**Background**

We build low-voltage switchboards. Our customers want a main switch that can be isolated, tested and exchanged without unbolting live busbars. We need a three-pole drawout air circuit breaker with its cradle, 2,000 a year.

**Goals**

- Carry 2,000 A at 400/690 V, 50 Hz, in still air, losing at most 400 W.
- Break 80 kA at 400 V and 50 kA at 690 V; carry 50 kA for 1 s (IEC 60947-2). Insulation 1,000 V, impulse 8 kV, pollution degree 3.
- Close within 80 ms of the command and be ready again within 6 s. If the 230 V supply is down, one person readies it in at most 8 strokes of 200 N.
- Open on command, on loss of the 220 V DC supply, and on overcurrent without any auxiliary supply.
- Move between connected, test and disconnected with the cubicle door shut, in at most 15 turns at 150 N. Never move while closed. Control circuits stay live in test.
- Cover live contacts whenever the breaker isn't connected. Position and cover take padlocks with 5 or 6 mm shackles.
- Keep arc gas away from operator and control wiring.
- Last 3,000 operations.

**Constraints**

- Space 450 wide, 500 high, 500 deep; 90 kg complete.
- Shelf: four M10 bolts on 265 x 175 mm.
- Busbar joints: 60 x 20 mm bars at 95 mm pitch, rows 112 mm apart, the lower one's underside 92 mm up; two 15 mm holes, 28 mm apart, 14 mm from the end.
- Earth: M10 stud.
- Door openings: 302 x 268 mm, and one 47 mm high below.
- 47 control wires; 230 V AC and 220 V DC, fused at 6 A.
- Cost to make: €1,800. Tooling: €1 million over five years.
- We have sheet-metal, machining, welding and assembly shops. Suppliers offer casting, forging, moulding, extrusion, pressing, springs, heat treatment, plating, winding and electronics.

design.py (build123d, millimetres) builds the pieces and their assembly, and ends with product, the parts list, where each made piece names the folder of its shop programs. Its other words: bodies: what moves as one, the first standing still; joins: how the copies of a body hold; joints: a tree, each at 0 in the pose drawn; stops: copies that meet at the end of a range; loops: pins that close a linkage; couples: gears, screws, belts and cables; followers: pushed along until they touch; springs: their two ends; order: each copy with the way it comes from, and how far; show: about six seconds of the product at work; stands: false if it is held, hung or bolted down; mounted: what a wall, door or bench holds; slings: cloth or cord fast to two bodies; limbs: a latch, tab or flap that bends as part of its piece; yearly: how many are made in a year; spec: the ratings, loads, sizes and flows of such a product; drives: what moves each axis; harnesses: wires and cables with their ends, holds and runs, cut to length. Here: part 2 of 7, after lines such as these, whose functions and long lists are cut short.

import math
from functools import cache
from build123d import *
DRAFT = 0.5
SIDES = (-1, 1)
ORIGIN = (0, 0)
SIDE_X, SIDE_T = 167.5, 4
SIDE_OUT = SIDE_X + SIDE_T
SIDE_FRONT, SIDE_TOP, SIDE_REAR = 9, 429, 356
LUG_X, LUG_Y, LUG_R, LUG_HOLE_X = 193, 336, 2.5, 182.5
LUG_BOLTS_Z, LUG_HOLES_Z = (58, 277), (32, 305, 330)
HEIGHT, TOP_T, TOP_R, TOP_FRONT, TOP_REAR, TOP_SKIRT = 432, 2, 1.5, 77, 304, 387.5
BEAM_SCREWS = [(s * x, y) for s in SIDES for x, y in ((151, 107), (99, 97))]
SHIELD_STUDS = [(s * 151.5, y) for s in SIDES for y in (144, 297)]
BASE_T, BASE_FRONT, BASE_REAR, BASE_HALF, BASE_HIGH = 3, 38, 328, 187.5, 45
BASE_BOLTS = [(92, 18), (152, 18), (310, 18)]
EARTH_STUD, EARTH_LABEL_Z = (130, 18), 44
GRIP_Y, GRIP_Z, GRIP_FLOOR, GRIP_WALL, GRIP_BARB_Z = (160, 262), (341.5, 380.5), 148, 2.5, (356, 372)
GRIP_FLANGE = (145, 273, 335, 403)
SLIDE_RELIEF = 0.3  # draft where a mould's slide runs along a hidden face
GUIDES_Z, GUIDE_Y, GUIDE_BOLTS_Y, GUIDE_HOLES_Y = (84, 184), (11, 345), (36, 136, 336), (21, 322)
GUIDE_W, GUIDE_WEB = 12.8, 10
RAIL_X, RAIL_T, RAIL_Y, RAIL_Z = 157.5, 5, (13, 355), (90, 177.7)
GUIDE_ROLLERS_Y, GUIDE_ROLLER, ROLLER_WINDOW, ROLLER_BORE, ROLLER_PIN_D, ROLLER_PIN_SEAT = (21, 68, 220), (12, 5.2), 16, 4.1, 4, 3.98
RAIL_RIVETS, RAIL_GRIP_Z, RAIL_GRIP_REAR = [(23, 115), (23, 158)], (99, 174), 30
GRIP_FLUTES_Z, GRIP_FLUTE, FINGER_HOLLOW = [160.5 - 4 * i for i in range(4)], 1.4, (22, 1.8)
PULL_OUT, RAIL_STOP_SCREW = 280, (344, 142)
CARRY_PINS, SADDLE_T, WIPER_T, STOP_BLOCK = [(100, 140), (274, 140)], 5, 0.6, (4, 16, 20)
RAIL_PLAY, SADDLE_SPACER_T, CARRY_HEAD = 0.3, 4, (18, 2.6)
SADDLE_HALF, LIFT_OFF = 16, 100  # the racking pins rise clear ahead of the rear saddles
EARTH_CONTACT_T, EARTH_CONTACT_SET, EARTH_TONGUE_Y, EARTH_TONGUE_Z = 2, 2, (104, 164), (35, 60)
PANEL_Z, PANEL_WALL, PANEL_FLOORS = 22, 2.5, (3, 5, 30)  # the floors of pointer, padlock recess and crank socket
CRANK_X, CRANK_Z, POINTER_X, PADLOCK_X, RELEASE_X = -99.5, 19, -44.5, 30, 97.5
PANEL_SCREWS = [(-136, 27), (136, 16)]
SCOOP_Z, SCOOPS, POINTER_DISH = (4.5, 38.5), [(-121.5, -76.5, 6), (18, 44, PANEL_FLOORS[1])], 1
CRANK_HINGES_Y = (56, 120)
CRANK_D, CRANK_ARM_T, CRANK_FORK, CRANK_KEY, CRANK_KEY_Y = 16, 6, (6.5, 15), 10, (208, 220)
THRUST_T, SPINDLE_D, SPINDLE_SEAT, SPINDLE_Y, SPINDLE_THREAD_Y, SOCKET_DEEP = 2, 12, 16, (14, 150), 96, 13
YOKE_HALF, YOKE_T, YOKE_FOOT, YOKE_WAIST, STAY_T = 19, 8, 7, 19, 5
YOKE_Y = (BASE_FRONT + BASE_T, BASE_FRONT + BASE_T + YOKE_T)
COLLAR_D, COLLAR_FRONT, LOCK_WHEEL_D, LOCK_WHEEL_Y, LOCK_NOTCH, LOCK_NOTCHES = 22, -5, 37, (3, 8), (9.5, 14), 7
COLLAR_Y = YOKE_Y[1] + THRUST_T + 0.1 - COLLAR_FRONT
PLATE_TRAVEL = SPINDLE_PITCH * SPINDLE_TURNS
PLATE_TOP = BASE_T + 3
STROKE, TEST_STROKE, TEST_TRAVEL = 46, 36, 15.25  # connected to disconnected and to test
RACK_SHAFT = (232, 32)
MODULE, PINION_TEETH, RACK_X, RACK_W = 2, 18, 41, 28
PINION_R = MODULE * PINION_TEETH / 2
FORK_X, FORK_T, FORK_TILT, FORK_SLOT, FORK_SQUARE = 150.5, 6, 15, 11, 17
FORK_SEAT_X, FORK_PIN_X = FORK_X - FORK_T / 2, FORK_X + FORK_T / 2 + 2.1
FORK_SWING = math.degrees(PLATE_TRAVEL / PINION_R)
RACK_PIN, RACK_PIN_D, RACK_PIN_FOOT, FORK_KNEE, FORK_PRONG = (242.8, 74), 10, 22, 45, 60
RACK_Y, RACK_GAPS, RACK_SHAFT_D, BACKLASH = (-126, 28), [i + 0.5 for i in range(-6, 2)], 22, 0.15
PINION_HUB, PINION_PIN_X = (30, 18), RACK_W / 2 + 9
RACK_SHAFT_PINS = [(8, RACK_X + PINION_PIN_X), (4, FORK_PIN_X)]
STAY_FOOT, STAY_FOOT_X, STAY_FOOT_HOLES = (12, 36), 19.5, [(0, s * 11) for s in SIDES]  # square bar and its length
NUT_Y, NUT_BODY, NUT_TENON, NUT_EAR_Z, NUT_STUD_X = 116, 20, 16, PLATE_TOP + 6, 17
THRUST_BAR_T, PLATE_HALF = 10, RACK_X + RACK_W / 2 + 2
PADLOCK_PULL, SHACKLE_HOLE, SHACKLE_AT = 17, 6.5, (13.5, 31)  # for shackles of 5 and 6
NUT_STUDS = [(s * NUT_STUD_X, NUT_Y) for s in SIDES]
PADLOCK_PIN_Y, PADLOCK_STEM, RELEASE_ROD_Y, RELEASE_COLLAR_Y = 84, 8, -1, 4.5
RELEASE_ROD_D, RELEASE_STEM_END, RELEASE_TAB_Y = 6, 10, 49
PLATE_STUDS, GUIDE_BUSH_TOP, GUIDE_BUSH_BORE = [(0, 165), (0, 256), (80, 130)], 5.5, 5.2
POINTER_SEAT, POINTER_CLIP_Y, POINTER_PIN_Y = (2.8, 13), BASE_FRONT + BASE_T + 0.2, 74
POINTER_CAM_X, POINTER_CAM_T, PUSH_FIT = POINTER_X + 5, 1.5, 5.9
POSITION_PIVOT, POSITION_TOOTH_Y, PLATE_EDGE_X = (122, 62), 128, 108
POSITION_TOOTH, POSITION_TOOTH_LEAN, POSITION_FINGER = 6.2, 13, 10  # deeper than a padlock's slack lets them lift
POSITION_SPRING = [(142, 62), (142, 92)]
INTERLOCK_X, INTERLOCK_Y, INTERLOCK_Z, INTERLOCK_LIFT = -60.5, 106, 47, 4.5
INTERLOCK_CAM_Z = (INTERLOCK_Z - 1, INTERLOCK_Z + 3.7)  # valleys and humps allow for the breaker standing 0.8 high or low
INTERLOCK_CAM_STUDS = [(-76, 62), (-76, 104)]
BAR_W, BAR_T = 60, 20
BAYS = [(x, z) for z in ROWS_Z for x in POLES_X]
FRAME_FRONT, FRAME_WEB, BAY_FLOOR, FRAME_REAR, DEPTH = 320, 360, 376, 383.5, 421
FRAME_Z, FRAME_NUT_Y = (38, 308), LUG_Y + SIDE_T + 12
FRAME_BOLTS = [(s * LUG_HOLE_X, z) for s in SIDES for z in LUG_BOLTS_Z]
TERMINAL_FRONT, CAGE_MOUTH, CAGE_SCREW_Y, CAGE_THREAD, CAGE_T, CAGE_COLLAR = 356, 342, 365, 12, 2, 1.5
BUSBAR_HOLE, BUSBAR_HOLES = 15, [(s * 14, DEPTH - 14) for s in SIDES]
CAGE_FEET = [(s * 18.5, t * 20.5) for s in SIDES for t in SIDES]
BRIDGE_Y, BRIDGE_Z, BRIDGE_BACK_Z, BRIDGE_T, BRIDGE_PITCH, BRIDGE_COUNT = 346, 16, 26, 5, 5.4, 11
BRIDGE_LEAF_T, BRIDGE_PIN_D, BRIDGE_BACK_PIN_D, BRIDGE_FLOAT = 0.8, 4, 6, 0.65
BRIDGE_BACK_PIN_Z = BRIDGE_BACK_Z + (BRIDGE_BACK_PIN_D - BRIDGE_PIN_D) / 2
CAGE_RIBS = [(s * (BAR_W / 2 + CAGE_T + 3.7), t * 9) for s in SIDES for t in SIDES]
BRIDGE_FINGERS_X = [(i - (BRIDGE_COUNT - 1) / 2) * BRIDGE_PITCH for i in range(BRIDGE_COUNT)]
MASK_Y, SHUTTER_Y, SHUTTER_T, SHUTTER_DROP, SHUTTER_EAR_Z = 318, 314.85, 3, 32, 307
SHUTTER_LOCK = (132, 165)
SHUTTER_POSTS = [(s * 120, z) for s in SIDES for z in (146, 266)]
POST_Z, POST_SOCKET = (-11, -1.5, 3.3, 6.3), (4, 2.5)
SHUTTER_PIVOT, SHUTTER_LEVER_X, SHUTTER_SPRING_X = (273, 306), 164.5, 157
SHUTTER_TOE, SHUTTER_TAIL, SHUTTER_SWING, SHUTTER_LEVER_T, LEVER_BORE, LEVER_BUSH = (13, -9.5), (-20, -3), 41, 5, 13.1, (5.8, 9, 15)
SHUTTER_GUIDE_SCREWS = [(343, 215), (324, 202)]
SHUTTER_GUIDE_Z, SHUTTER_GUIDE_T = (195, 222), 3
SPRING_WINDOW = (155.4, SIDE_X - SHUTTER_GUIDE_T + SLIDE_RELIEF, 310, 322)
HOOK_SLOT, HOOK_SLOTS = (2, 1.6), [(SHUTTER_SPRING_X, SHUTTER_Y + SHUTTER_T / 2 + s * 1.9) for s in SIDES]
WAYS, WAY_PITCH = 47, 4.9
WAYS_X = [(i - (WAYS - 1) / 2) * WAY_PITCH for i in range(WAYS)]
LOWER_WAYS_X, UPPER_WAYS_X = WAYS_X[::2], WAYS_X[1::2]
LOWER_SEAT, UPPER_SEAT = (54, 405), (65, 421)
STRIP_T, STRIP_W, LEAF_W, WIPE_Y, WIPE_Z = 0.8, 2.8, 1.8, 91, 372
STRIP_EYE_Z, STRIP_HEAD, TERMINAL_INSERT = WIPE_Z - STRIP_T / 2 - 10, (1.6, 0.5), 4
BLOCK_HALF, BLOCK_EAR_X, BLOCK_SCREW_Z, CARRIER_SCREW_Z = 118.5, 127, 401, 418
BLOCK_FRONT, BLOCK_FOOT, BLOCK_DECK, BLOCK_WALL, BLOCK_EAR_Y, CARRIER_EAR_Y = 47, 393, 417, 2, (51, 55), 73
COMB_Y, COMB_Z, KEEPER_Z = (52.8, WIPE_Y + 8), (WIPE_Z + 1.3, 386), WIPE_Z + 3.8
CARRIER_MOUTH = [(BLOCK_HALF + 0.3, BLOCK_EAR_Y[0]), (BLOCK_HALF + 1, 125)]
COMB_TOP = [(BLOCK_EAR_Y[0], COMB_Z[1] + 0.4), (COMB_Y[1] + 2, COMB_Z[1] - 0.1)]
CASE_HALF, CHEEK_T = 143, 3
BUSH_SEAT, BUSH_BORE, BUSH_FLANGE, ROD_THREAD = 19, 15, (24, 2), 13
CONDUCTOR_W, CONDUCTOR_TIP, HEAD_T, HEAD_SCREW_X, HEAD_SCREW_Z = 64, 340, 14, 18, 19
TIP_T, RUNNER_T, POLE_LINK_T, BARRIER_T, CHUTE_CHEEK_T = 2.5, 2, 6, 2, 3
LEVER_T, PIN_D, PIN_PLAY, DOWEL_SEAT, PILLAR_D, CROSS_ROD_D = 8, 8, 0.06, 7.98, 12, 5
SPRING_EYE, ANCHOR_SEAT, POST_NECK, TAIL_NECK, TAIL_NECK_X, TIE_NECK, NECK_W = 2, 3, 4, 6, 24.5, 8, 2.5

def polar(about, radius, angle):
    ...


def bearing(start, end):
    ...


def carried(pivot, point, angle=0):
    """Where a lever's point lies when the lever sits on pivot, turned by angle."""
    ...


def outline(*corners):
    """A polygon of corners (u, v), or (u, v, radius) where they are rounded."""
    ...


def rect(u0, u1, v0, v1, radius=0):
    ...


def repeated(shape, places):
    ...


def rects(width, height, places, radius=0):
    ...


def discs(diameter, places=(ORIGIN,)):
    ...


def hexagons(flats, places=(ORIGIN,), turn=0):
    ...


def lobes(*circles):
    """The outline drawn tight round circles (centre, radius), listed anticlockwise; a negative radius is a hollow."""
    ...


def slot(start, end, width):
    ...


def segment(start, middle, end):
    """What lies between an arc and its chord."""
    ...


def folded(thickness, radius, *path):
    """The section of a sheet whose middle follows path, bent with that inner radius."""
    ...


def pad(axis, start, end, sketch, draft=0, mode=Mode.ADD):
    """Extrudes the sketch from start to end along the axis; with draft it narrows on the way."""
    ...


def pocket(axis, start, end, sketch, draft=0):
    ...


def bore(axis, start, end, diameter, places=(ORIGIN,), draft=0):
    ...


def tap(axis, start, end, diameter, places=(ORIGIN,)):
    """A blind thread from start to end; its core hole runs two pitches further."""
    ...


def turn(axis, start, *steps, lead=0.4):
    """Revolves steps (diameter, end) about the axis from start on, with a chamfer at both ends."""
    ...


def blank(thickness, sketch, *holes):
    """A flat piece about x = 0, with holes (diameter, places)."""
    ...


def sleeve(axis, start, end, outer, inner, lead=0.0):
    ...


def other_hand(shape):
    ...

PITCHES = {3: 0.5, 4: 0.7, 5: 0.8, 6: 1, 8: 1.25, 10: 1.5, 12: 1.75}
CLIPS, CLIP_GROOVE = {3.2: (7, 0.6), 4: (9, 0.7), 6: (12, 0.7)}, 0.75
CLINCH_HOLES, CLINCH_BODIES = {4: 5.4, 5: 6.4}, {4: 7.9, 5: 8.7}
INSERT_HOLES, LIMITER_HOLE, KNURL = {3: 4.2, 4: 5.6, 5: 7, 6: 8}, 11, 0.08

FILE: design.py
@cache
def make_cross_beam():
    middle = HEIGHT - 1.5 * TOP_T
    with BuildPart() as piece:
        pad("x", -159, 159, folded(TOP_T, TOP_R, (87, 412), (87, middle), (118, middle), (118, 412)))
        bore("z", 420, HEIGHT, CLINCH_HOLES[4], BEAM_SCREWS)
    return piece.part


@cache
def make_arc_shield():
    with BuildPart() as piece:
        pad("z", -BARRIER_T, 0, rect(-160, 160, 132, TOP_REAR - 0.5, 3))
        bore("z", -BARRIER_T, 0, 4.5, SHIELD_STUDS)
    return piece.part


@cache
def make_right_lifting_grip():
    (y0, y1), (z0, z1), wall, floor = GRIP_Y, GRIP_Z, GRIP_WALL, GRIP_FLOOR
    face, knee = SIDE_OUT + wall, 166
    with BuildPart() as piece:
        pad("x", SIDE_OUT, face, rect(*GRIP_FLANGE, 3), DRAFT)
        chamfer(piece.edges().group_by(Axis.X)[-1], 0.8)
        pad("x", SIDE_OUT, floor, rect(y0, y1, z0, z1, 3), DRAFT)
        pocket("x", face, floor + wall, rect(y0 + wall, y1 - wall, z0 + wall, z1 - wall, 1), DRAFT)
        pad("y", y0 + 2, y1 - 2, outline((knee + 2.5, z0 + 1.2), (floor + 1, z0 + 18.5), (floor + 1, z0 + 1.2)))
        pocket("y", y0, y1, outline((knee, z0), (floor, z0 + 16), (floor, z0)))
        for y, way, rim in zip(GRIP_Y, SIDES, GRIP_FLANGE):  # barbs behind the side plate
            pad("z", *GRIP_BARB_Z, outline((SIDE_X - 0.1, y - way * 0.2), (SIDE_X - 0.1, y + way * 0.8), (SIDE_X - 5, y - way * 0.2)))
            pocket("z", *GRIP_BARB_Z, outline((SIDE_OUT, y), (SIDE_OUT + SLIDE_RELIEF, rim), (SIDE_OUT, rim)))
    return piece.part


@cache
def make_left_lifting_grip():
    return other_hand(make_right_lifting_grip())


# Rails

def roller_windows():
    return rects(RAIL_T + 2 * RAIL_PLAY, ROLLER_WINDOW, [(RAIL_X + RAIL_T / 2 - SIDE_X, y) for y in GUIDE_ROLLERS_Y], 2.1)


@cache
def make_rail_guide():
    """An H section; x = 0 lies on the side plate. Its lips guide the rail, and the rollers in its windows carry it."""
    inner, outer = RAIL_X - RAIL_PLAY - SIDE_X, RAIL_X + RAIL_T + RAIL_PLAY - SIDE_X
    half = [(0, 7.5), (outer, 7.5, 0.5), (outer, GUIDE_WEB / 2), (inner, GUIDE_WEB / 2), (inner, 8, 0.5), (-GUIDE_W, 8, 0.5)]
    with BuildPart() as piece:
        pad("y", *GUIDE_Y, outline(*half, *[(x, -z, *r) for x, z, *r in half[::-1]]))
        bore("x", -GUIDE_W, 0, 6, [(y, 0) for y in GUIDE_BOLTS_Y])
        pocket("z", -GUIDE_WEB / 2, GUIDE_WEB / 2, roller_windows())
        bore("x", -GUIDE_W, 0, ROLLER_PIN_SEAT, [(y, 0) for y in GUIDE_ROLLERS_Y])
    return piece.part


@cache
def make_guide_roller():
    """It runs greased on a hardened pin. Drawn right out, a rail lies on the first roller of its lower guide and under the second of its upper one."""
    diameter, wide = GUIDE_ROLLER
    return sleeve("x", -wide / 2, wide / 2, diameter, ROLLER_BORE, 0.3)


@cache
def make_rail():
    return blank(RAIL_T, rect(*RAIL_Y, *RAIL_Z, 2), (4.2, RAIL_RIVETS), (6, [RAIL_STOP_SCREW]))


@cache
def make_saddle():
    half = [(SADDLE_HALF, -30, 3), (SADDLE_HALF, 7, 3), (8, 7), (6.1, 3), (6.1, -6, 6.05)]
    return blank(SADDLE_T, outline(*half, *[(-y, *rest) for y, *rest in half[::-1]]))


@cache
def make_saddle_spacer():
    """It stands the saddle off the rail; the head of the carrying pin drops into the gap."""
    return blank(SADDLE_SPACER_T, rect(-SADDLE_HALF - 3, SADDLE_HALF + 3, -33, -11, 2))


@cache
def make_stop_block():
    thick, long, high = STOP_BLOCK
    return blank(thick, rect(-long, 0, -high / 2, high / 2))


@cache
def make_right_rail_grip():
    (z0, z1), cheek, face, back = RAIL_GRIP_Z, RAIL_X + RAIL_T, RAIL_Y[0] - 3, RAIL_Y[0]
    wide, deep = FINGER_HOLLOW
    grooves = [corner for z in GRIP_FLUTES_Z for corner in ((face, z + GRIP_FLUTE), (face + GRIP_FLUTE, z, GRIP_FLUTE), (face, z - GRIP_FLUTE))]
    hollows = [(back + deep * (i % 2), (z0 + z1 + i * wide) / 2, wide) for i in range(-2, 3)]
    with BuildPart() as piece:
        pad("x", cheek, 155, outline((face, z0), (back, z0), (back, z1), (face, z1), *grooves), DRAFT)
        pad("x", cheek, 179, outline((face, z0), (25, z0), (25, z0 + 2), (back, z0 + 2.5, 5), *hollows,
                                     (back, z1 - 2.5, 5), (25, z1 - 2), (25, z1), (face, z1), *grooves), DRAFT)
        pad("x", cheek, cheek + 3, rect(back - 1, RAIL_GRIP_REAR, z0, z1), DRAFT)
        bore("x", cheek, cheek + 3, 4.2, RAIL_RIVETS)
    return piece.part


@cache
def make_left_rail_grip():
    return other_hand(make_right_rail_grip())


@cache
def make_earth_wiper():
    """A leaf on the side plate (x = 0) that presses on the rail."""
    with BuildPart() as piece:
        pad("z", -7, 7, folded(WIPER_T, 2, (-WIPER_T / 2, 9), (-WIPER_T / 2, -9), (-4.95, -34), (-2.5, -40)))
        bore("x", -1, 0, 6.4)
    return piece.part


@cache
def make_right_earth_contact():
    """Its foot is bolted to the base, on the left under the earth stud too. Its tongue, bent further than it sits, presses on the breaker's cheek
    from before the disconnected position on."""
    (root, crest), (low, high), half, radius = EARTH_TONGUE_Y, EARTH_TONGUE_Z, EARTH_CONTACT_T / 2, 2 * EARTH_CONTACT_T
    wall, cheek, ((front, z), (rear, _), _) = SIDE_X - BASE_T - half, CASE_HALF + CHEEK_T + half, BASE_BOLTS
    through = ("x", wall - half, wall + half)
    with BuildPart() as piece:
        pad(*through, outline((front - 18, z - 11, 3), (rear + 9, z - 11, 3), (rear + 9, z + 12, 3), (root - 3, z + 12, 2), (root - 3, low, 2), (root - 1, low),
                              (root - 1, high), (front - 18, high, 3)))
        pad("z", low, high, folded(EARTH_CONTACT_T, radius, (wall, root - 3), (wall, root), (cheek - 0.2, crest), (cheek + 1.8, crest + 7)))
        bore(*through, 6.6, BASE_BOLTS[:2])
        bore(*through, 10.5, [EARTH_STUD])
    return piece.part


@cache
def make_left_earth_contact():
    return other_hand(make_right_earth_contact())


# Racking drive

def scoop(left, right, deep, wall=0):
    """A rounded finger recess in the racking panel, or its wall."""
    low, high = SCOOP_Z
    with BuildPart(mode=Mode.PRIVATE) as hollow:
        pad("y", wall, wall + deep + 1, rect(left - 0.6 * wall, right + 0.6 * wall, low - 1, high + 1), 3)
        pad("x", left - wall, right + wall, segment((wall, low), (wall + deep, (low + high) / 2), (wall, high)), mode=Mode.INTERSECT)
    return hollow.part


@cache
def make_racking_panel():
    wall, face, spindle, pointer, release = PANEL_WALL, 9, (0, PANEL_Z), (POINTER_X, PANEL_Z), (RELEASE_X, PANEL_Z)
    crank, key_holes, (dial, recess, socket) = (CRANK_X, CRANK_Z), [(53.5, PANEL_Z), (75.5, PANEL_Z)], PANEL_FLOORS
    with BuildPart() as piece:
        pad("y", BASE_FRONT, face, outline((-146, 0, 3), (146, 0, 3), (146, 40), (141, BASE_HIGH), (-141, BASE_HIGH), (-146, 40)), DRAFT)
        fillet(piece.edges().group_by(Axis.Y)[0], 1.2)
        pad("y", face, 0, rect(-123.5, 123.5, 3, 40, 1), DRAFT)
        fillet(piece.edges().group_by(Axis.Y)[0], 0.6)
        pocket("y", BASE_FRONT, face + wall, outline((-143.5, wall, 1), (143.5, wall, 1), (143.5, BASE_HIGH - wall, 5), (-143.5, BASE_HIGH - wall, 5)), DRAFT)
        pocket("y", face + wall, wall, rect(-121, 121, 3 + wall, 40 - wall, 1), DRAFT)
        # Walls behind the recesses
        add([scoop(*size, wall) for size in SCOOPS])
        pad("y", wall, recess + wall, rect(PADLOCK_X - 4.5, PADLOCK_X + 4.5, 4, 39), DRAFT)
        pad("y", wall, 22 + wall, discs(22, [crank]), DRAFT)
        pad("y", 22, BASE_FRONT, discs(CRANK_D + 5, [crank]), DRAFT)
        pad("y", wall, dial + wall, discs(27, [pointer]), DRAFT)
        pad("y", wall, socket, discs(25, [spindle]), DRAFT)
        pad("y", wall, 14 + wall, repeated(slot((0, -3.5), (0, 3.5), 18.6), key_holes), DRAFT)
        pad("y", face + wall, BASE_FRONT, discs(16.5, PANEL_SCREWS), DRAFT)
        # Crank store, pointer, crank socket, padlock recess, key lock seats, release button and screws
        add([scoop(*size) for size in SCOOPS], mode=Mode.SUBTRACT)
        bore("y", 0, 22, 18, [crank], DRAFT)
        bore("y", 22, BASE_FRONT, CRANK_D + 0.6, [crank], DRAFT)
        bore("y", 0, dial, 22.5, [pointer])
        bore("y", dial, dial + wall, 10.3, [pointer], DRAFT)
        bore("y", 0, 0.4, 2.5, [polar(pointer, 14.5, angle) for angle in (135, 180, 225)])
        bore("y", 0, socket, 20, [spindle], DRAFT)
        pocket("y", 0, recess + wall, rect(PADLOCK_X - 2.9, PADLOCK_X + 2.9, 5.6, 37.4), DRAFT)
        pocket("y", 0, 14, repeated(slot((0, -3.5), (0, 3.5), 15), key_holes), DRAFT)
        pocket("y", 0, 0.6, rect(45, 86, 5, 38, 0.5))  # sunk field round the key lock seats
        bore("y", 0, wall, 12.5, [release])
        bore("y", face, BASE_FRONT - 3, 13, PANEL_SCREWS, DRAFT)
        bore("y", face, BASE_FRONT, 5.5, PANEL_SCREWS)
    return piece.part


@cache
def make_pointer():
    """A dished disc with a bar across it."""
    face, rim = 0.3, 10
    ball = (rim ** 2 + POINTER_DISH ** 2) / (2 * POINTER_DISH)
    with BuildPart() as piece:
        turn("y", face, (22, POINTER_SEAT[0]), lead=0.3)
        with Locations((0, face + POINTER_DISH - ball, 0)):
            Sphere(ball, mode=Mode.SUBTRACT)
        pad("y", face + 1.2 * POINTER_DISH, -1.5, slot(polar(ORIGIN, 8.8, 135), polar(ORIGIN, 8.8, -45), 3.4), 3)
        pad("y", *POINTER_SEAT, discs(10), DRAFT)
        bore("y", *POINTER_SEAT, PUSH_FIT)
    return piece.part


@cache
def make_pointer_shaft():
    """Its front end is knurled; a clip behind the base keeps it in."""
    with BuildPart() as piece:
        turn("y", POINTER_SEAT[0], (6, POINTER_CLIP_Y), (4, POINTER_CLIP_Y + CLIP_GROOVE), (6, POINTER_PIN_Y + 5))
        bore("z", -3, 3, 2, [(0, POINTER_PIN_Y)])
    return piece.part


@cache
def make_pointer_cam():
    """Its slot turns the pointer an eighth of a turn to test, and as far again to disconnected."""
    wall, foot, y = POINTER_CAM_X + POINTER_CAM_T / 2, PLATE_TOP + POINTER_CAM_T / 2, POINTER_PIN_Y
    test, out = y - TEST_TRAVEL, y - PLATE_TRAVEL
    with BuildPart() as piece:
        pad("y", out - 7, y + 7, folded(POINTER_CAM_T, POINTER_CAM_T, (wall, 35), (wall, foot), (wall + 14, foot)))
        pocket("x", wall - 1, wall + 1, outline(
            (y + 2, PANEL_Z - 8.1), (y - 1, PANEL_Z - 8.1), (test - 0.6, PANEL_Z - 1.2), (out + 0.3, PANEL_Z + 3.5), (out - 2, PANEL_Z + 3.5),
            (out - 2, PANEL_Z + 8.1), (out + 2.5, PANEL_Z + 8.1), (test + 0.6, PANEL_Z + 1.2), (y + 0.5, PANEL_Z - 3.4), (y + 2, PANEL_Z - 3.4)))
    return piece.part


@cache
def make_release_button():
    """A cap on a steel push rod; its collar stops behind the panel."""
    face, collar, back = -4, PANEL_WALL, RELEASE_COLLAR_Y
    with BuildPart() as piece:
        pad("y", collar, face, discs(12), DRAFT)
        fillet(piece.edges().group_by(Axis.Y)[0], 1)
        pad("y", back, collar, discs(15), DRAFT)
        pad("y", back, RELEASE_STEM_END, discs(10.5), DRAFT)
        bore("y", RELEASE_ROD_Y, RELEASE_STEM_END, PUSH_FIT)
    return piece.part


@cache
def make_release_rod():
    """It is knurled where the button sits."""
    with BuildPart() as piece:
        turn("y", RELEASE_ROD_Y, (RELEASE_ROD_D, RELEASE_TAB_Y))
    return piece.part


@cache
def make_padlock_slide():
    """Pulled out against its spring until its pin stands behind the position latch, it bares the whole shackle hole ahead of the panel:
    a shackle that rests on the panel holds the pin there."""
    low, high, (shackle, z) = PANEL_Z - PADLOCK_STEM / 2, PANEL_Z + PADLOCK_STEM / 2, SHACKLE_AT
    with BuildPart() as piece:
        for s in SIDES:
            pad("x", 0, s * 2.5, outline((-1, 6, 1.5), (BASE_FRONT, 6), (BASE_FRONT, low), (91, low, 1), (91, high, 1), (BASE_FRONT, high), (BASE_FRONT, 37),
                                         (-1, 37, 1.5)), DRAFT)
            for hollow in (outline((1.5, 8.5, 1), (BASE_FRONT - 2.5, 8.5, 1), (BASE_FRONT - 2.5, 34.5, 1), (shackle + 6, 34.5, 1), (shackle + 6, z - 6, 4),
                                   (shackle - 7, z - 6, 4), (shackle - 7, 34.5, 1), (1.5, 34.5, 1)),
                           rect(BASE_FRONT, PADLOCK_PIN_Y - 4, low + 2.5, high - 2.5, 1)):  # finger holds and coring
                pocket("x", s * 2.5, s * 1.25, hollow)
        bore("x", -2.5, 2.5, SHACKLE_HOLE, [SHACKLE_AT])
        bore("z", low, high, 2, [(0, PADLOCK_PIN_Y)])
    return piece.part


def crank_fork(hinge):
    wide, deep = CRANK_FORK
    pocket("x", -wide / 2, wide / 2, rects(deep, CRANK_D + 1, [(hinge, 0)]))
    bore("x", -CRANK_D, CRANK_D, 4, [(hinge, 0)])


@cache
def make_crank_grip():
    with BuildPart() as piece:
        turn("y", -3, (CRANK_D, 0), (14, 2), (CRANK_D, CRANK_HINGES_Y[0] + CRANK_FORK[1] / 2), lead=1)
        crank_fork(CRANK_HINGES_Y[0])
    return piece.part


@cache
def make_crank_arm():
    ends = [(y, 0) for y in CRANK_HINGES_Y]
    return blank(CRANK_ARM_T, slot(*ends, CRANK_FORK[1] - 1), (4.5, ends))


@cache
def make_crank_shank():
    with BuildPart() as piece:
        turn("y", CRANK_HINGES_Y[1] - CRANK_FORK[1] / 2, (CRANK_D, CRANK_KEY_Y[0]), lead=0.5)
        pad("y", *CRANK_KEY_Y, hexagons(CRANK_KEY - 0.1))
        crank_fork(CRANK_HINGES_Y[1])
    return piece.part


@cache
def make_spindle():
    """The crank's hexagon enters its head; the pilot hole leaves room for the broach's chips."""
    (front, rear), pilot = SPINDLE_Y, CRANK_KEY + 0.1
    floor = front + SOCKET_DEEP + 2
    with BuildPart() as piece:
        turn("y", front, (18, BASE_FRONT - THRUST_T), (SPINDLE_D - PIN_PLAY, SPINDLE_THREAD_Y), (SPINDLE_D, rear), lead=1)
        pocket("y", front, front + SOCKET_DEEP, hexagons(pilot + 0.05, turn=30))
        revolve(Plane.YZ * outline((front, 0), (front, pilot / 2), (floor, pilot / 2), (floor + 0.3 * pilot, 0)), Axis.Y, mode=Mode.SUBTRACT)
        bore("z", -6, 6, 4, [(0, COLLAR_Y)])
    return piece.part


@cache
def make_spindle_bush():
    """It goes through base and thrust plate; its flange takes the thrust of racking in."""
    with BuildPart() as piece:
        turn("z", 0.1 - BASE_T - YOKE_T, (SPINDLE_SEAT + 0.04, 0), (22, THRUST_T), lead=0.3)
        bore("z", -BASE_T - YOKE_T, THRUST_T, SPINDLE_D + 0.05)
    return piece.part


@cache
def make_thrust_plate():
    with BuildPart() as piece:
        pad("y", *YOKE_Y, rect(-YOKE_HALF, YOKE_HALF, YOKE_FOOT, BASE_HIGH))
        bore("y", *YOKE_Y, SPINDLE_SEAT, [(0, PANEL_Z)])
    return piece.part


@cache
def make_thrust_stay():
    """Two of them tie the thrust plate to the racking shaft beside the pinions, so that the spindle's 3.5 kN bend neither shaft nor base."""
    front, (y, z), eye, sole = YOKE_Y[0], RACK_SHAFT, STAY_FOOT[1] / 2, BASE_T + STAY_FOOT[0]
    return blank(STAY_T, outline((front, YOKE_FOOT), (82, YOKE_FOOT, 6), (94, YOKE_WAIST, 6), (y - eye, YOKE_WAIST, 3), (y - eye, sole), (y + eye, sole),
                                 (y + eye, z + eye, eye), (y - 8, z + eye, eye), (y - eye, BASE_HIGH, 6), (front, BASE_HIGH)), (RACK_SHAFT_D + 0.4, [RACK_SHAFT]))


@cache
def make_stay_foot():
    """Welded under a stay's eye and screwed to the base, it keeps a short circuit from lifting the pinion out of its rack."""
    side, long = STAY_FOOT
    with BuildPart() as piece:
        pad("z", 0, side, rects(side, long, [ORIGIN]))
        bore("z", 0, side, 4, STAY_FOOT_HOLES)
    return piece.part


@cache
def make_thrust_washer():
    return sleeve("z", 0, THRUST_T, 24, SPINDLE_D + 0.2)


@cache
def make_spindle_collar():
    """The position latch's finger locks its wheel; a notch stands at the bottom in connected, test and disconnected."""
    wide, floor = LOCK_NOTCH
    with BuildPart() as piece:
        turn("y", COLLAR_FRONT, (COLLAR_D, LOCK_WHEEL_Y[0]), (LOCK_WHEEL_D, LOCK_WHEEL_Y[1]), lead=0.3)
        with BuildSketch(mode=Mode.PRIVATE) as notches:
            with PolarLocations(floor, LOCK_NOTCHES, -90):
                add(rect(0, wide, -wide / 2, wide / 2, 2.5))
        pocket("y", *LOCK_WHEEL_Y, notches.sketch)
        bore("y", COLLAR_FRONT, LOCK_WHEEL_Y[1], SPINDLE_D + 0.05)
        bore("z", -COLLAR_D / 2, COLLAR_D / 2, 4)
    return piece.part


@cache
def make_spindle_nut():
    """Its tenon stands in the travelling plate and pushes it back; its face draws the thrust bar forward."""
    half = [(NUT_TENON / 2, BASE_T + 0.5), (NUT_TENON / 2, PLATE_TOP), (22.5, PLATE_TOP), (22.5, NUT_EAR_Z), (NUT_BODY / 2, NUT_EAR_Z), (NUT_BODY / 2, 32)]
    with BuildPart() as piece:
        pad("y", -NUT_BODY / 2, NUT_BODY / 2, outline(*half, *[(-x, z) for x, z in half[::-1]]))
        bore("y", -NUT_BODY / 2, NUT_BODY / 2, SPINDLE_D, [(0, PANEL_Z)])
        bore("z", PLATE_TOP, NUT_EAR_Z, 5.5, [(s * NUT_STUD_X, 0) for s in SIDES])
    return piece.part


@cache
def make_travelling_plate():
    with BuildPart() as piece:
        through = ("z", BASE_T, PLATE_TOP)
        pad(*through, outline((-PLATE_HALF, 45, 3), (-19, 45, 3), (-19, 93, 3), (PLATE_EDGE_X, 93, 3), (PLATE_EDGE_X, 142, 3), (PLATE_HALF, 142, 3),
                              (PLATE_HALF, 268, 3), (-PLATE_HALF, 268, 3)))
        pocket(*through, repeated(slot(ORIGIN, (0, -PLATE_TRAVEL), 8.25), PLATE_STUDS))
        pocket(*through, rects(NUT_TENON + 0.4, NUT_BODY + 0.2, [(0, NUT_Y)]))
        bore(*through, 5, NUT_STUDS)
        pocket(*through, rects(2 * POSITION_TOOTH + 1.6, 3.4, [Location((PLATE_EDGE_X, POSITION_TOOTH_Y - travel), POSITION_TOOTH_LEAN)
                                                               for travel in (0, TEST_TRAVEL, PLATE_TRAVEL)]))
        pocket(*through, rects(STAY_FOOT[0] + 1, STAY_FOOT[1] + PLATE_TRAVEL + 2, [(s * STAY_FOOT_X, RACK_SHAFT[0] - PLATE_TRAVEL / 2) for s in SIDES], 1))
    return piece.part


@cache
def make_thrust_bar():
    """Welded across the racks' ends, it leads a short circuit's thrust on the breaker from the racks straight into the nut's face."""
    face, half = NUT_Y - NUT_BODY / 2, [(RACK_X + RACK_W / 2, PLATE_TOP), (RACK_X + RACK_W / 2, YOKE_WAIST - 1, 2), (YOKE_HALF - 1.5, YOKE_WAIST - 1, 1), (YOKE_HALF - 1.5, 39, 4)]
    with BuildPart() as piece:
        pad("y", face - THRUST_BAR_T, face, outline(*half, *[(-x, *rest) for x, *rest in half[::-1]]))
        bore("y", face - THRUST_BAR_T, face, SPINDLE_D + 1, [(0, PANEL_Z)])
    return piece.part


@cache
def make_position_latch():
    """A bell crank. Where its tooth finds a notch of the travelling plate, its finger drops into the spindle's wheel; the release button pushes its tab."""
    (x, y), tooth, edge, wheel, tab = POSITION_PIVOT, POSITION_TOOTH_Y, PLATE_EDGE_X, COLLAR_Y + LOCK_WHEEL_Y[1], RELEASE_TAB_Y + 1.5
    finger = [(14, wheel + 13, 4), (-4, wheel + 13, 4), *[(s * 4, wheel - POSITION_FINGER, 0.8) for s in SIDES], (4, wheel + 1, 0.8), (12, wheel + 1, 2), (20, y - 7, 3)]
    prong = [carried((edge, tooth), corner, POSITION_TOOTH_LEAN) for corner in ((0.5, 1.3), (-POSITION_TOOTH, 0.9), (-POSITION_TOOTH - 0.2, -1.4), (0, -1.4))]
    with BuildPart() as piece:
        pad("z", BASE_T, PLATE_TOP, outline(
            *finger, (80, y - 5), (x - 12, y - 5), (x - 8, y - 9, 2), (x + 8, y - 9, 2), (x + 12, y - 5), (148, y - 5, 3), (148, y + 5, 3), (x + 6, y + 7, 4),
            (edge + 11, y + 26, 4), (edge + 9, tooth + 5, 2), (edge, tooth + 5), *prong,
            (edge, tooth - 5), (edge + 2, tooth - 8), (edge + 2, y + 6, 4), (40, y + 4), (27, y + 4, 3)))
        pad("x", RELEASE_X - 7, RELEASE_X + 7, folded(3, 3, (tab, PANEL_Z + 6), (tab, BASE_T + 1.5), (y, BASE_T + 1.5)))
        bore("z", BASE_T, PLATE_TOP, 8.2, [POSITION_PIVOT])
        bore("z", BASE_T, PLATE_TOP, 4, POSITION_SPRING[:1])
    return piece.part


@cache
def make_guide_bush():
    """A nut clamps it on a stud of the base; the plate slides under its flange."""
    with BuildPart() as piece:
        turn("z", 0, (8, 3.3), (14, GUIDE_BUSH_TOP), lead=0.3)
        bore("z", 0, GUIDE_BUSH_TOP, GUIDE_BUSH_BORE)
    return piece.part


@cache
def make_shutter_post():
    """A shoulder screw; its rolled thread stops short of the shoulder."""
    tip, neck, head, top = POST_Z
    with BuildPart() as piece:
        turn("z", tip, (6, neck), (6 - 0.65 * PITCHES[6], 0), (8, head), (14, top))
        pocket("z", top, top - POST_SOCKET[1], hexagons(POST_SOCKET[0]))
    return piece.part


@cache
def make_spring_post():
    """Pressed 3 deep into a plate; a spring hooks into its groove."""
    with BuildPart() as piece:
        turn("z", -3, (4.03, 0), (6, 2), (POST_NECK, 10), (6, 11.5), lead=0.3)
    return piece.part


@cache
def make_rack():
    """A short circuit's 18 kN stresses a tooth's root to 530 MPa."""
    pitch, line, lean = math.pi * MODULE, RACK_SHAFT[1] - PINION_R, math.tan(math.radians(20))
    top, root = line + MODULE, line - 1.25 * MODULE
    wide, narrow = pitch / 4 + BACKLASH / 2 + MODULE * lean, pitch / 4 + BACKLASH / 2 - 1.25 * MODULE * lean
    with BuildPart() as piece:
        pad("x", -RACK_W / 2, RACK_W / 2, rect(*RACK_Y, PLATE_TOP, top))
        pocket("x", -RACK_W, RACK_W, repeated(outline((-narrow, root), (narrow, root), (wide, top), (-wide, top)), [(i * pitch, 0) for i in RACK_GAPS]))
    return piece.part


@cache
def make_pinion():
    base, tip, root = PINION_R * math.cos(math.radians(20)), PINION_R + MODULE, PINION_R - 1.25 * MODULE

    def half_angle(radius):
        roll = math.acos(base / radius)
        return math.degrees((math.pi * MODULE / 4 - BACKLASH / 2) / PINION_R + math.tan(math.radians(20)) - math.radians(20) - math.tan(roll) + roll)

    radii = [base + (tip - base) * k / 4 for k in range(5)]
    pitch = 360 / PINION_TEETH
    with BuildLine() as tooth:
        for side in SIDES:
            Line(*(polar(ORIGIN, r, side * half_angle(base)) for r in (root, base)))
            Spline(*(polar(ORIGIN, r, side * half_angle(r)) for r in radii))
        ThreePointArc(*(polar(ORIGIN, tip, k * half_angle(tip)) for k in (-1, 0, 1)))
        ThreePointArc(*(polar(ORIGIN, root, a) for a in (half_angle(base), pitch / 2, pitch - half_angle(base))))
    with BuildSketch() as wheel:
        make_face([edge.rotate(Axis.Z, i * pitch) for i in range(PINION_TEETH) for edge in tooth.edges()])
    with BuildPart() as piece:
        pad("x", -RACK_W / 2, RACK_W / 2, wheel.sketch)
        pad("x", RACK_W / 2, RACK_W / 2 + PINION_HUB[1], discs(PINION_HUB[0]))
        bore("x", -RACK_W, RACK_W + PINION_HUB[1], RACK_SHAFT_D)
        bore("z", -PINION_R, PINION_R, RACK_SHAFT_PINS[0][0], [(PINION_PIN_X, 0)])
    return piece.part


@cache
def make_racking_shaft():
    """Each fork sits on a square, which bears 320 Nm at the first peak of a short circuit."""
    journal, shoulder = BUSH_BORE - 0.1, SIDE_X - BUSH_FLANGE[1] - 0.3
    with BuildPart() as piece:
        turn("x", -SIDE_OUT, (journal, -shoulder), (RACK_SHAFT_D - 0.04, shoulder), (journal, SIDE_OUT), lead=0.8)
        flats = rects(4, FORK_SQUARE - 1, [Location(polar(ORIGIN, FORK_SQUARE / 2 + 2, angle), angle) for angle in range(0, 360, 90)])
        for s in SIDES:
            pocket("x", s * FORK_SEAT_X, s * shoulder, flats)
        for diameter, x in RACK_SHAFT_PINS:
            bore("z", -RACK_SHAFT_D, RACK_SHAFT_D, diameter, [(s * x, 0) for s in SIDES])
    return piece.part


@cache
def make_racking_fork():
    """The slot bends rearward, so that the fork runs on past the pin: at disconnected the rear prong stands upright as the breaker's stop, and the long
    front prong lies below the pin's way. On racking in, it rises ahead of the pin and takes it with its flank."""
    jaw = FORK_SLOT / 2
    knee, parked = (jaw, FORK_KNEE), carried(ORIGIN, (RACK_PIN[0] - STROKE - RACK_SHAFT[0], RACK_PIN[1] - RACK_SHAFT[1]), FORK_TILT - FORK_SWING)
    flare = bearing(knee, parked) - math.degrees(math.asin(RACK_PIN_D / 2 / math.dist(knee, parked)))
    with BuildPart() as piece:
        pad("x", -FORK_T / 2, FORK_T / 2, outline((-17, -17, 16.9), (17, -17, 16.9), (17, 30, 20), (*polar(knee, 18, flare), 2), (*knee, 3), (jaw, 35, 5.4),
                                                  (-jaw, 35, 5.4), (-jaw, FORK_KNEE + 5, 6), (-1.5, FORK_KNEE + 8.2, 3), (-0.8, FORK_PRONG, 1),
                                                  (-11, FORK_PRONG, 3), (-17, 42, 20)))
        with BuildSketch(Plane.YZ):
            Circle(RACK_SHAFT_D / 2 + 0.05)
            Rectangle(FORK_SQUARE + 0.12, FORK_SQUARE + 0.12, FORK_TILT, mode=Mode.INTERSECT)
        extrude(amount=FORK_T, both=True, mode=Mode.SUBTRACT)
    return piece.part


@cache
def make_interlock_cam():
    """Its humps lift the trip slider between connected, test and disconnected."""
    low, high = INTERLOCK_CAM_Z
    connected, test, out, ramp = INTERLOCK_Y, INTERLOCK_Y - TEST_STROKE, INTERLOCK_Y - STROKE, high - low
    with BuildPart() as piece:
        pad("y", 52, 114, folded(3, 3, (INTERLOCK_X, high), (INTERLOCK_X, BASE_T + 1.5), (-85, BASE_T + 1.5)))
        for y0, y1 in ((40, out), (test, test + 1), (connected - 1, 120)):
            pocket("x", INTERLOCK_X - 2, INTERLOCK_X + 2, outline((y0 - ramp, high), (y0, low), (y1, low), (y1 + ramp, high)))
        bore("z", 0, 10, 5.5, INTERLOCK_CAM_STUDS)
    return piece.part

# Rear frame, main terminals and shutter

@cache
def make_rear_frame():
    half, (z0, z1), ear = SIDE_X - 0.5, FRAME_Z, LUG_Y + SIDE_T
    with BuildPart() as piece:
        pad("y", FRAME_WEB, FRAME_REAR, rect(-half, half, z0, z1, 3), DRAFT)
        for s in SIDES:
            for shape in (outline((s * 150, z0), (s * 186, z0), (s * 191, 43), (s * 191, 76), (s * half, 106), (s * 150, 106)),
                          outline((s * 150, 226), (s * half, 226), (s * 191, 254), (s * 191, z1), (s * 188, z1 + 4), (s * 176, z1 + 4), (s * 172, z1), (s * 150, z1))):
                pad("y", FRAME_WEB, ear, shape, DRAFT)
                pad("y", FRAME_WEB, FRAME_WEB + 4, shape, DRAFT)
            pocket("y", ear, SIDE_REAR + 1, rect(s * 140, s * (SIDE_OUT + 1), 74, 242), DRAFT)
            pocket("y", ear, ear + 3.5, rect(s * 140, s * 180, GUIDES_Z[0] - 7, GUIDES_Z[0] + 7), DRAFT)
            for low, high in ((z0 + 6, 68), (248, z1 - 6)):  # cored ears
                pocket("y", ear, FRAME_WEB, rect(s * 155, s * 170, low, high, 3), DRAFT)
            for low, high in ((44, 45), (71, 77), (251, 264), (290, 304)):
                pocket("y", FRAME_WEB + 4, ear + 6, slot((s * 180, low), (s * 180, high), 6), DRAFT)
        pad("y", ear, LUG_Y + 0.5, discs(8.5, [(s * LUG_HOLE_X, LUG_HOLES_Z[1]) for s in SIDES]), 2)  # spigots in the upper lugs
        bore("y", LUG_Y + 0.5, ear, 3, [(s * LUG_HOLE_X, LUG_HOLES_Z[1]) for s in SIDES], 2)
        for low, high in ((z0 + 6, 155), (161, z1 - 6)):  # ribbed back
            for x0, x1 in ((6 - half, -50), (-45, 45), (50, half - 6)):
                pocket("y", FRAME_REAR, FRAME_WEB + 6, rect(x0, x1, low, high, 3), DRAFT)
        pad("y", FRAME_WEB, FRAME_FRONT, rects(83, 73, BAYS, 5), DRAFT)
        pad("y", FRAME_WEB, FRAME_REAR, rects(83, 73, BAYS, 5), DRAFT)
        pad("y", FRAME_WEB, FRAME_FRONT, discs(16, SHUTTER_POSTS), DRAFT)
        pad("y", FRAME_WEB, FRAME_FRONT, rects(10, 18, [(x, z - 9) for x, z in SHUTTER_POSTS]), DRAFT)
        pocket("y", FRAME_FRONT, BAY_FLOOR, rects(75, 65, BAYS, 2), DRAFT)
        pad("y", BAY_FLOOR, CAGE_MOUTH, rects(7, 4, [(x + dx, z + dz) for x, z in BAYS for dx, dz in CAGE_RIBS], 1), DRAFT)  # ribs back the cages in a fault
        pocket("y", FRAME_REAR, BAY_FLOOR, rects(BAR_W + 0.6, BAR_T + 0.6, BAYS), DRAFT)
        bore("y", FRAME_REAR, BAY_FLOOR, 5.6, [(x + dx, z + dz) for x, z in BAYS for dx, dz in CAGE_FEET], DRAFT)
        bore("y", FRAME_FRONT, FRAME_FRONT + 12, INSERT_HOLES[6], SHUTTER_POSTS)
        bore("y", FRAME_WEB + 6, FRAME_FRONT + 18, 8, SHUTTER_POSTS, DRAFT)
        bore("y", ear, FRAME_WEB, LIMITER_HOLE, FRAME_BOLTS)
        pocket("y", FRAME_WEB + 4, FRAME_NUT_Y, hexagons(13.5, FRAME_BOLTS, 30), DRAFT)
    return piece.part


@cache
def make_terminal():
    """The frame's busbar pad: 60 x 20, two holes of 15, 28 apart and 14 from the end."""
    half = BAR_T / 2
    with BuildPart() as piece:
        pad("x", -BAR_W / 2, BAR_W / 2, rect(TERMINAL_FRONT, DEPTH, -half, half))
        bore("z", -half, half, BUSBAR_HOLE, BUSBAR_HOLES)
        for s in SIDES:
            tap("x", s * BAR_W / 2, s * (BAR_W / 2 - CAGE_THREAD), 5, [(CAGE_SCREW_Y, 0)])
    return piece.part


@cache
def make_cage_plate():
    wall, foot = (BAR_W + CAGE_T) / 2, BAY_FLOOR - CAGE_T / 2
    with BuildPart() as piece:
        pad("z", -31, 31, folded(CAGE_T, CAGE_T, (wall, BRIDGE_Y - 8), (wall, foot), (11, foot)))
        pocket("x", 0, 40, rect(BAY_FLOOR - 5.5, BAY_FLOOR + 2, -13, 13, 1))
        fillet(piece.edges().filter_by(Axis.X).group_by(Axis.Y)[0] + piece.edges().filter_by(Axis.Y).group_by(Axis.X)[0], 2)
        pocket("x", 0, 40, rect(FRAME_FRONT, CAGE_MOUTH, -11, 11, 1))  # room for the conductor's nose
        pad("y", BAY_FLOOR - CAGE_T - CAGE_COLLAR, BAY_FLOOR, discs(5 + CAGE_T, CAGE_FEET[2:]))  # drawn collars
        bore("x", 0, 40, 5.5, [(CAGE_SCREW_Y, 0)])
        bore("x", 0, 40, 3.1, [(BRIDGE_Y, s * z) for s in SIDES for z in (BRIDGE_Z, BRIDGE_BACK_PIN_Z)])
        bore("y", BAY_FLOOR - CAGE_T - CAGE_COLLAR, BAY_FLOOR, 5, CAGE_FEET[2:])
    return piece.part


@cache
def make_bridge_finger():
    """It floats on its pin in a slot; one knuckle bears on the terminal, the other follows the breaker's conductor 1.6 up or down."""
    knuckle = BAR_T / 2 - BRIDGE_Z + 5.5
    hub = (ORIGIN, 6.3)
    with BuildPart() as piece:
        through = ("x", -BRIDGE_T / 2, BRIDGE_T / 2)
        pad(*through, lobes(((-18, knuckle), 5.5), ((-9.5, -25), -20), hub, ((9.5, -25), -20), ((18, knuckle), 5.5), hub))
        pocket(*through, slot((0, -BRIDGE_FLOAT), (0, BRIDGE_FLOAT), BRIDGE_PIN_D + 0.3))
    return piece.part


def cage_pin(diameter):
    with BuildPart() as piece:
        turn("x", -BAR_W / 2 - CAGE_T - 0.5, (3, -BAR_W / 2), (diameter, BAR_W / 2), (3, BAR_W / 2 + CAGE_T + 0.5), lead=0.3)
    return piece.part


@cache
def make_bridge_pin():
    return cage_pin(BRIDGE_PIN_D)


@cache
def make_bridge_back_pin():
    """It takes the whole force of a spring comb."""
    return cage_pin(BRIDGE_BACK_PIN_D)


@cache
def make_bridge_spring():
    """A bowed comb under its pin (the origin is 1 below the pin's axis), with a tongue on each end of each finger."""
    gaps = [x + BRIDGE_PITCH / 2 for x in BRIDGE_FINGERS_X[:-1]]
    with BuildPart() as piece:
        pad("x", -29.6, 29.6, folded(BRIDGE_LEAF_T, 4 * BRIDGE_LEAF_T, (-22, -3.6), (-18, -4.7), (-4.5, -1.6), (0, -2.47), (4.5, -1.6), (18, -4.7), (22, -3.6)))
        pocket("z", -8, 2, rects(1.2, 18, [(x, s * 16) for x in gaps for s in SIDES], 0.5))
    return piece.part


@cache
def make_shutter_mask():
    with BuildPart() as piece:
        through = ("y", MASK_Y, FRAME_FRONT)
        pad(*through, rect(-142, 142, 60, 280, 4))
        pocket(*through, rects(CONDUCTOR_W + 4, BAR_T + 3, BAYS, 2.5))
        bore(*through, 6.4, SHUTTER_POSTS)
        bore(*through, SHACKLE_HOLE, [SHUTTER_LOCK])
    return piece.part


@cache
def make_shutter():
    half = [(148, 78, 4), (148, 176, 3), (153, 181, 3), (153, SHUTTER_EAR_Z, 1.6), (160, SHUTTER_EAR_Z, 1.5),
            (160, 322, 1.6), (167, 322), (167, 333, 2), (135, 333, 4), (127, 310, 4)]
    with BuildPart() as piece:
        through = ("y", SHUTTER_Y, SHUTTER_Y + SHUTTER_T)
        pad(*through, outline(*half, *[(-x, *rest) for x, *rest in half[::-1]]))
        pocket(*through, rects(CONDUCTOR_W + 4, BAR_T + 7, BAYS, 2.5))
        pocket(*through, repeated(slot((0, -4), (0, SHUTTER_DROP - 0.15), 8.3), SHUTTER_POSTS))
        bore(*through, SHACKLE_HOLE, [(SHUTTER_LOCK[0], SHUTTER_LOCK[1] + SHUTTER_DROP)])  # shut, it can be padlocked to the mask
        bore(*through, 2, [(s * SHUTTER_SPRING_X, SHUTTER_EAR_Z + 3) for s in SIDES])
    return piece.part


@cache
def make_shutter_lever():
    """Its toe is undercut, so that the breaker's cam bears only on its tip; its arm carries the shutter, and its tail ends its fall."""
    return blank(SHUTTER_LEVER_T, lobes((SHUTTER_TAIL, 4), (ORIGIN, 10), ((6.5, -9.7), -1.5), (SHUTTER_TOE, 2.5), ((17, -2.5), -3), ((43.3, 11.5), 3.5),
                                        ((49, 13.4), 3), (ORIGIN, 11)), (LEVER_BORE, [ORIGIN]))


@cache
def make_lever_bush():
    journal, top, flats = LEVER_BUSH
    with BuildPart() as piece:
        turn("z", 0, (13, journal), (18, top))
        bore("z", 0, top, 8)
        pocket("z", journal, top, rects(4, 20, [(s * (flats / 2 + 2), 0) for s in SIDES]))
    return piece.part


@cache
def make_right_shutter_guide():
    (z0, z1), face = SHUTTER_GUIDE_Z, SIDE_X - SHUTTER_GUIDE_T
    with BuildPart() as piece:
        pad("x", SIDE_X, 148, rect(311.5, 321, 208, z1), DRAFT)
        pocket("x", 148, 153.6, rect(SHUTTER_Y - 0.35, SHUTTER_Y + SHUTTER_T + 0.35, z0, z1 + 1), DRAFT)
        pad("x", SIDE_X, face, rect(307, 350, z0, z1, 2), DRAFT)
        pocket("z", z0, z1 - SHUTTER_GUIDE_T, rect(*SPRING_WINDOW), DRAFT)
        pocket("z", z1 - SHUTTER_GUIDE_T, z1, rects(*HOOK_SLOT, HOOK_SLOTS))  # the spring hooks round the bar between these
        bore("x", face, SIDE_X, 4.5, SHUTTER_GUIDE_SCREWS)
    return piece.part


@cache
def make_left_shutter_guide():
    return other_hand(make_right_shutter_guide())


# Secondary terminals

@cache
def make_terminal_carrier():
    """Two hollow cheeks carry the terminal block, and between them a comb that parts the contact leaves."""
    ((inner, front), (_, rear)), outer, (foot, top), seat = CARRIER_MOUTH, 134.2, COMB_Z, BLOCK_EAR_Y[1]
    screw, eye, window = ((BLOCK_EAR_X, z) for z in (BLOCK_SCREW_Z, 389.5, 379.3))
    with BuildPart() as piece:
        pad("y", TOP_FRONT, front, rect(inner - 1, outer, foot, 395.2), DRAFT)
        pad("y", TOP_FRONT, seat, rect(inner - 1, outer, foot, 408), DRAFT)
        pad("y", TOP_FRONT, CARRIER_EAR_Y, outline((inner - 1, 400), (outer, 400), (outer, 431, 4), (inner - 1, 431, 4)), DRAFT)
        pad("y", TOP_FRONT, rear, outline((inner - 1, foot), (outer, foot), (outer, foot + 1.6), (inner + 2.7, foot + 1.6), (inner + 2.7, 387), (inner - 1, 387)), DRAFT)
        pad("y", TOP_FRONT, front, rect(inner + 0.9, inner + 3.2, foot - 4.6, foot + 1), DRAFT)  # this rib guides the plug
        pocket("x", inner - 1, outer, outline((100, 387), (rear, 380), (rear, 387)))
        pocket("z", foot, HEIGHT, outline((100, front), *CARRIER_MOUTH, (100, rear)))
        pocket("y", TOP_FRONT, 60, rect(inner + 2.8, outer - 2, 385.5, 397.5), DRAFT)  # coring
        pocket("y", TOP_FRONT, 57.5, rect(inner + 2.8, outer - 2, 395.5, 406), DRAFT)
        pad("y", 57.5, 66, discs(6.6, [screw]), DRAFT)
        pocket("y", TOP_FRONT, 67, rects(11, 8.6, [window]), DRAFT)
        pocket("y", front, 65, rects(11, 8.6, [window]), DRAFT)
        bore("y", CARRIER_EAR_Y, TOP_FRONT, 5.5, [(BLOCK_EAR_X, CARRIER_SCREW_Z)])
        bore("y", seat, 66, 2.8, [screw])
        bore("y", front, 58, 8.5, [eye], DRAFT)
        bore("y", 58, 60, 4.5, [eye])
        mirror(about=Plane.YZ)
        pad("z", top + 1, foot + 0.3, rects(1.3, COMB_Y[1] - COMB_Y[0] + 1, [(x + WAY_PITCH / 2, sum(COMB_Y) / 2) for x in WAYS_X[:-1]]), DRAFT)
        pocket("x", -BLOCK_HALF, BLOCK_HALF, outline(*COMB_TOP, (COMB_Y[1] + 2, top + 2), (front, top + 2)))
        pad("x", -inner - 1, inner + 1, outline((front, foot + 0.3), (COMB_Y[0] - 0.1, foot + 0.3), (COMB_Y[0] + 0.1, BLOCK_FOOT - 0.2), (front, BLOCK_FOOT - 0.2)))
        pad("x", -inner - 1, inner + 1, outline((COMB_Y[1] + 0.15, foot + 0.3), (COMB_Y[1] + 2, foot + 0.3), (COMB_Y[1] + 2, KEEPER_Z), (COMB_Y[1], KEEPER_Z)))
    return piece.part


@cache
def make_terminal_block():
    """Two tiers of screw terminals between barriers; the contacts come up through slots, threaded inserts sit in bosses of the hollow back."""
    (low_y, _), (high_y, _), deck = LOWER_SEAT, UPPER_SEAT, BLOCK_DECK
    tiers = ((UPPER_WAYS_X, UPPER_SEAT, deck - 1, HEIGHT), (LOWER_WAYS_X, LOWER_SEAT, 399, deck - 0.3))
    with BuildPart() as piece:
        for ways, (y, _), z0, z1 in tiers:
            front, barriers = y - 7, [x - WAY_PITCH for x in ways] + [ways[-1] + WAY_PITCH]
            pad("y", TOP_FRONT if z1 > deck else y + 1, front, rects(2, z1 - z0, [(x, (z0 + z1) / 2) for x in barriers]), DRAFT)
            fillet(piece.edges().filter_by(Axis.X).group_by(Axis.Y)[0].group_by(Axis.Z)[-1], 2)
        pad("y", TOP_FRONT, BLOCK_FRONT, rect(-BLOCK_HALF - 0.4, BLOCK_HALF + 0.4, BLOCK_FOOT - 1, 400), DRAFT)
        pad("y", TOP_FRONT, low_y, rect(-BLOCK_HALF - 0.4, BLOCK_HALF + 0.4, BLOCK_FOOT - 1, deck), DRAFT)
        pad("y", TOP_FRONT, high_y, rect(UPPER_WAYS_X[0] - WAY_PITCH, UPPER_WAYS_X[-1] + WAY_PITCH, deck - 1, 428), DRAFT)
        pocket("y", TOP_FRONT, BLOCK_FRONT, rect(-120, 120, BLOCK_FOOT - 2, BLOCK_FOOT))
        pocket("y", TOP_FRONT, low_y + BLOCK_WALL, rect(1.6 - BLOCK_HALF, BLOCK_HALF - 1.6, BLOCK_FOOT - 1, deck - 2), DRAFT)
        pocket("y", TOP_FRONT, high_y + BLOCK_WALL, rect(7 - BLOCK_HALF, BLOCK_HALF - 7, deck - 3, 426), DRAFT)
        pocket("z", BLOCK_FOOT, 397.8, rects(7.6, 5.1, [(x, low_y - 2.45) for x in LOWER_WAYS_X]), DRAFT)
        for ways, (y, z), z0, _ in tiers:
            pocket("z", z0 - 3, z0 + 1.5, rects(7.4, 1.2, [(x, y - 0.6) for x in ways]))
            bore("y", y, y + BLOCK_WALL, 3.3, [(x, z) for x in ways])
            left, right, bosses = ways[0], ways[-1], (y + BLOCK_WALL, y + BLOCK_WALL + TERMINAL_INSERT)
            pad("y", y, y - STRIP_T, rect(left - WAY_PITCH, right + WAY_PITCH, z + 5, z + 6.5))  # a ledge over the contacts
            pad("y", *bosses, discs(7.4, [(x, z) for x in ways]), DRAFT)
            pad("y", *bosses, rects(4, 5, [(left - 2.5, z), (right + 2.5, z)]), DRAFT)
            bore("y", *bosses, INSERT_HOLES[3], [(x, z) for x in ways])
        for s in SIDES:
            pad("y", *BLOCK_EAR_Y[::-1], outline((s * 118, 395.3), (s * 134, 395.3), (s * 134, 409, 5), (s * 118, 409)), DRAFT)
        bore("y", *BLOCK_EAR_Y, 3.8, [(s * BLOCK_EAR_X, BLOCK_SCREW_Z) for s in SIDES])
        for s in SIDES:  # behind the ears the ends draw toward the rear
            pocket("z", BLOCK_FOOT, deck, outline((s * (BLOCK_HALF + 0.22), BLOCK_EAR_Y[1]), (s * BLOCK_HALF, TOP_FRONT), (s * 120, TOP_FRONT), (s * 120, BLOCK_EAR_Y[1])))
    return piece.part
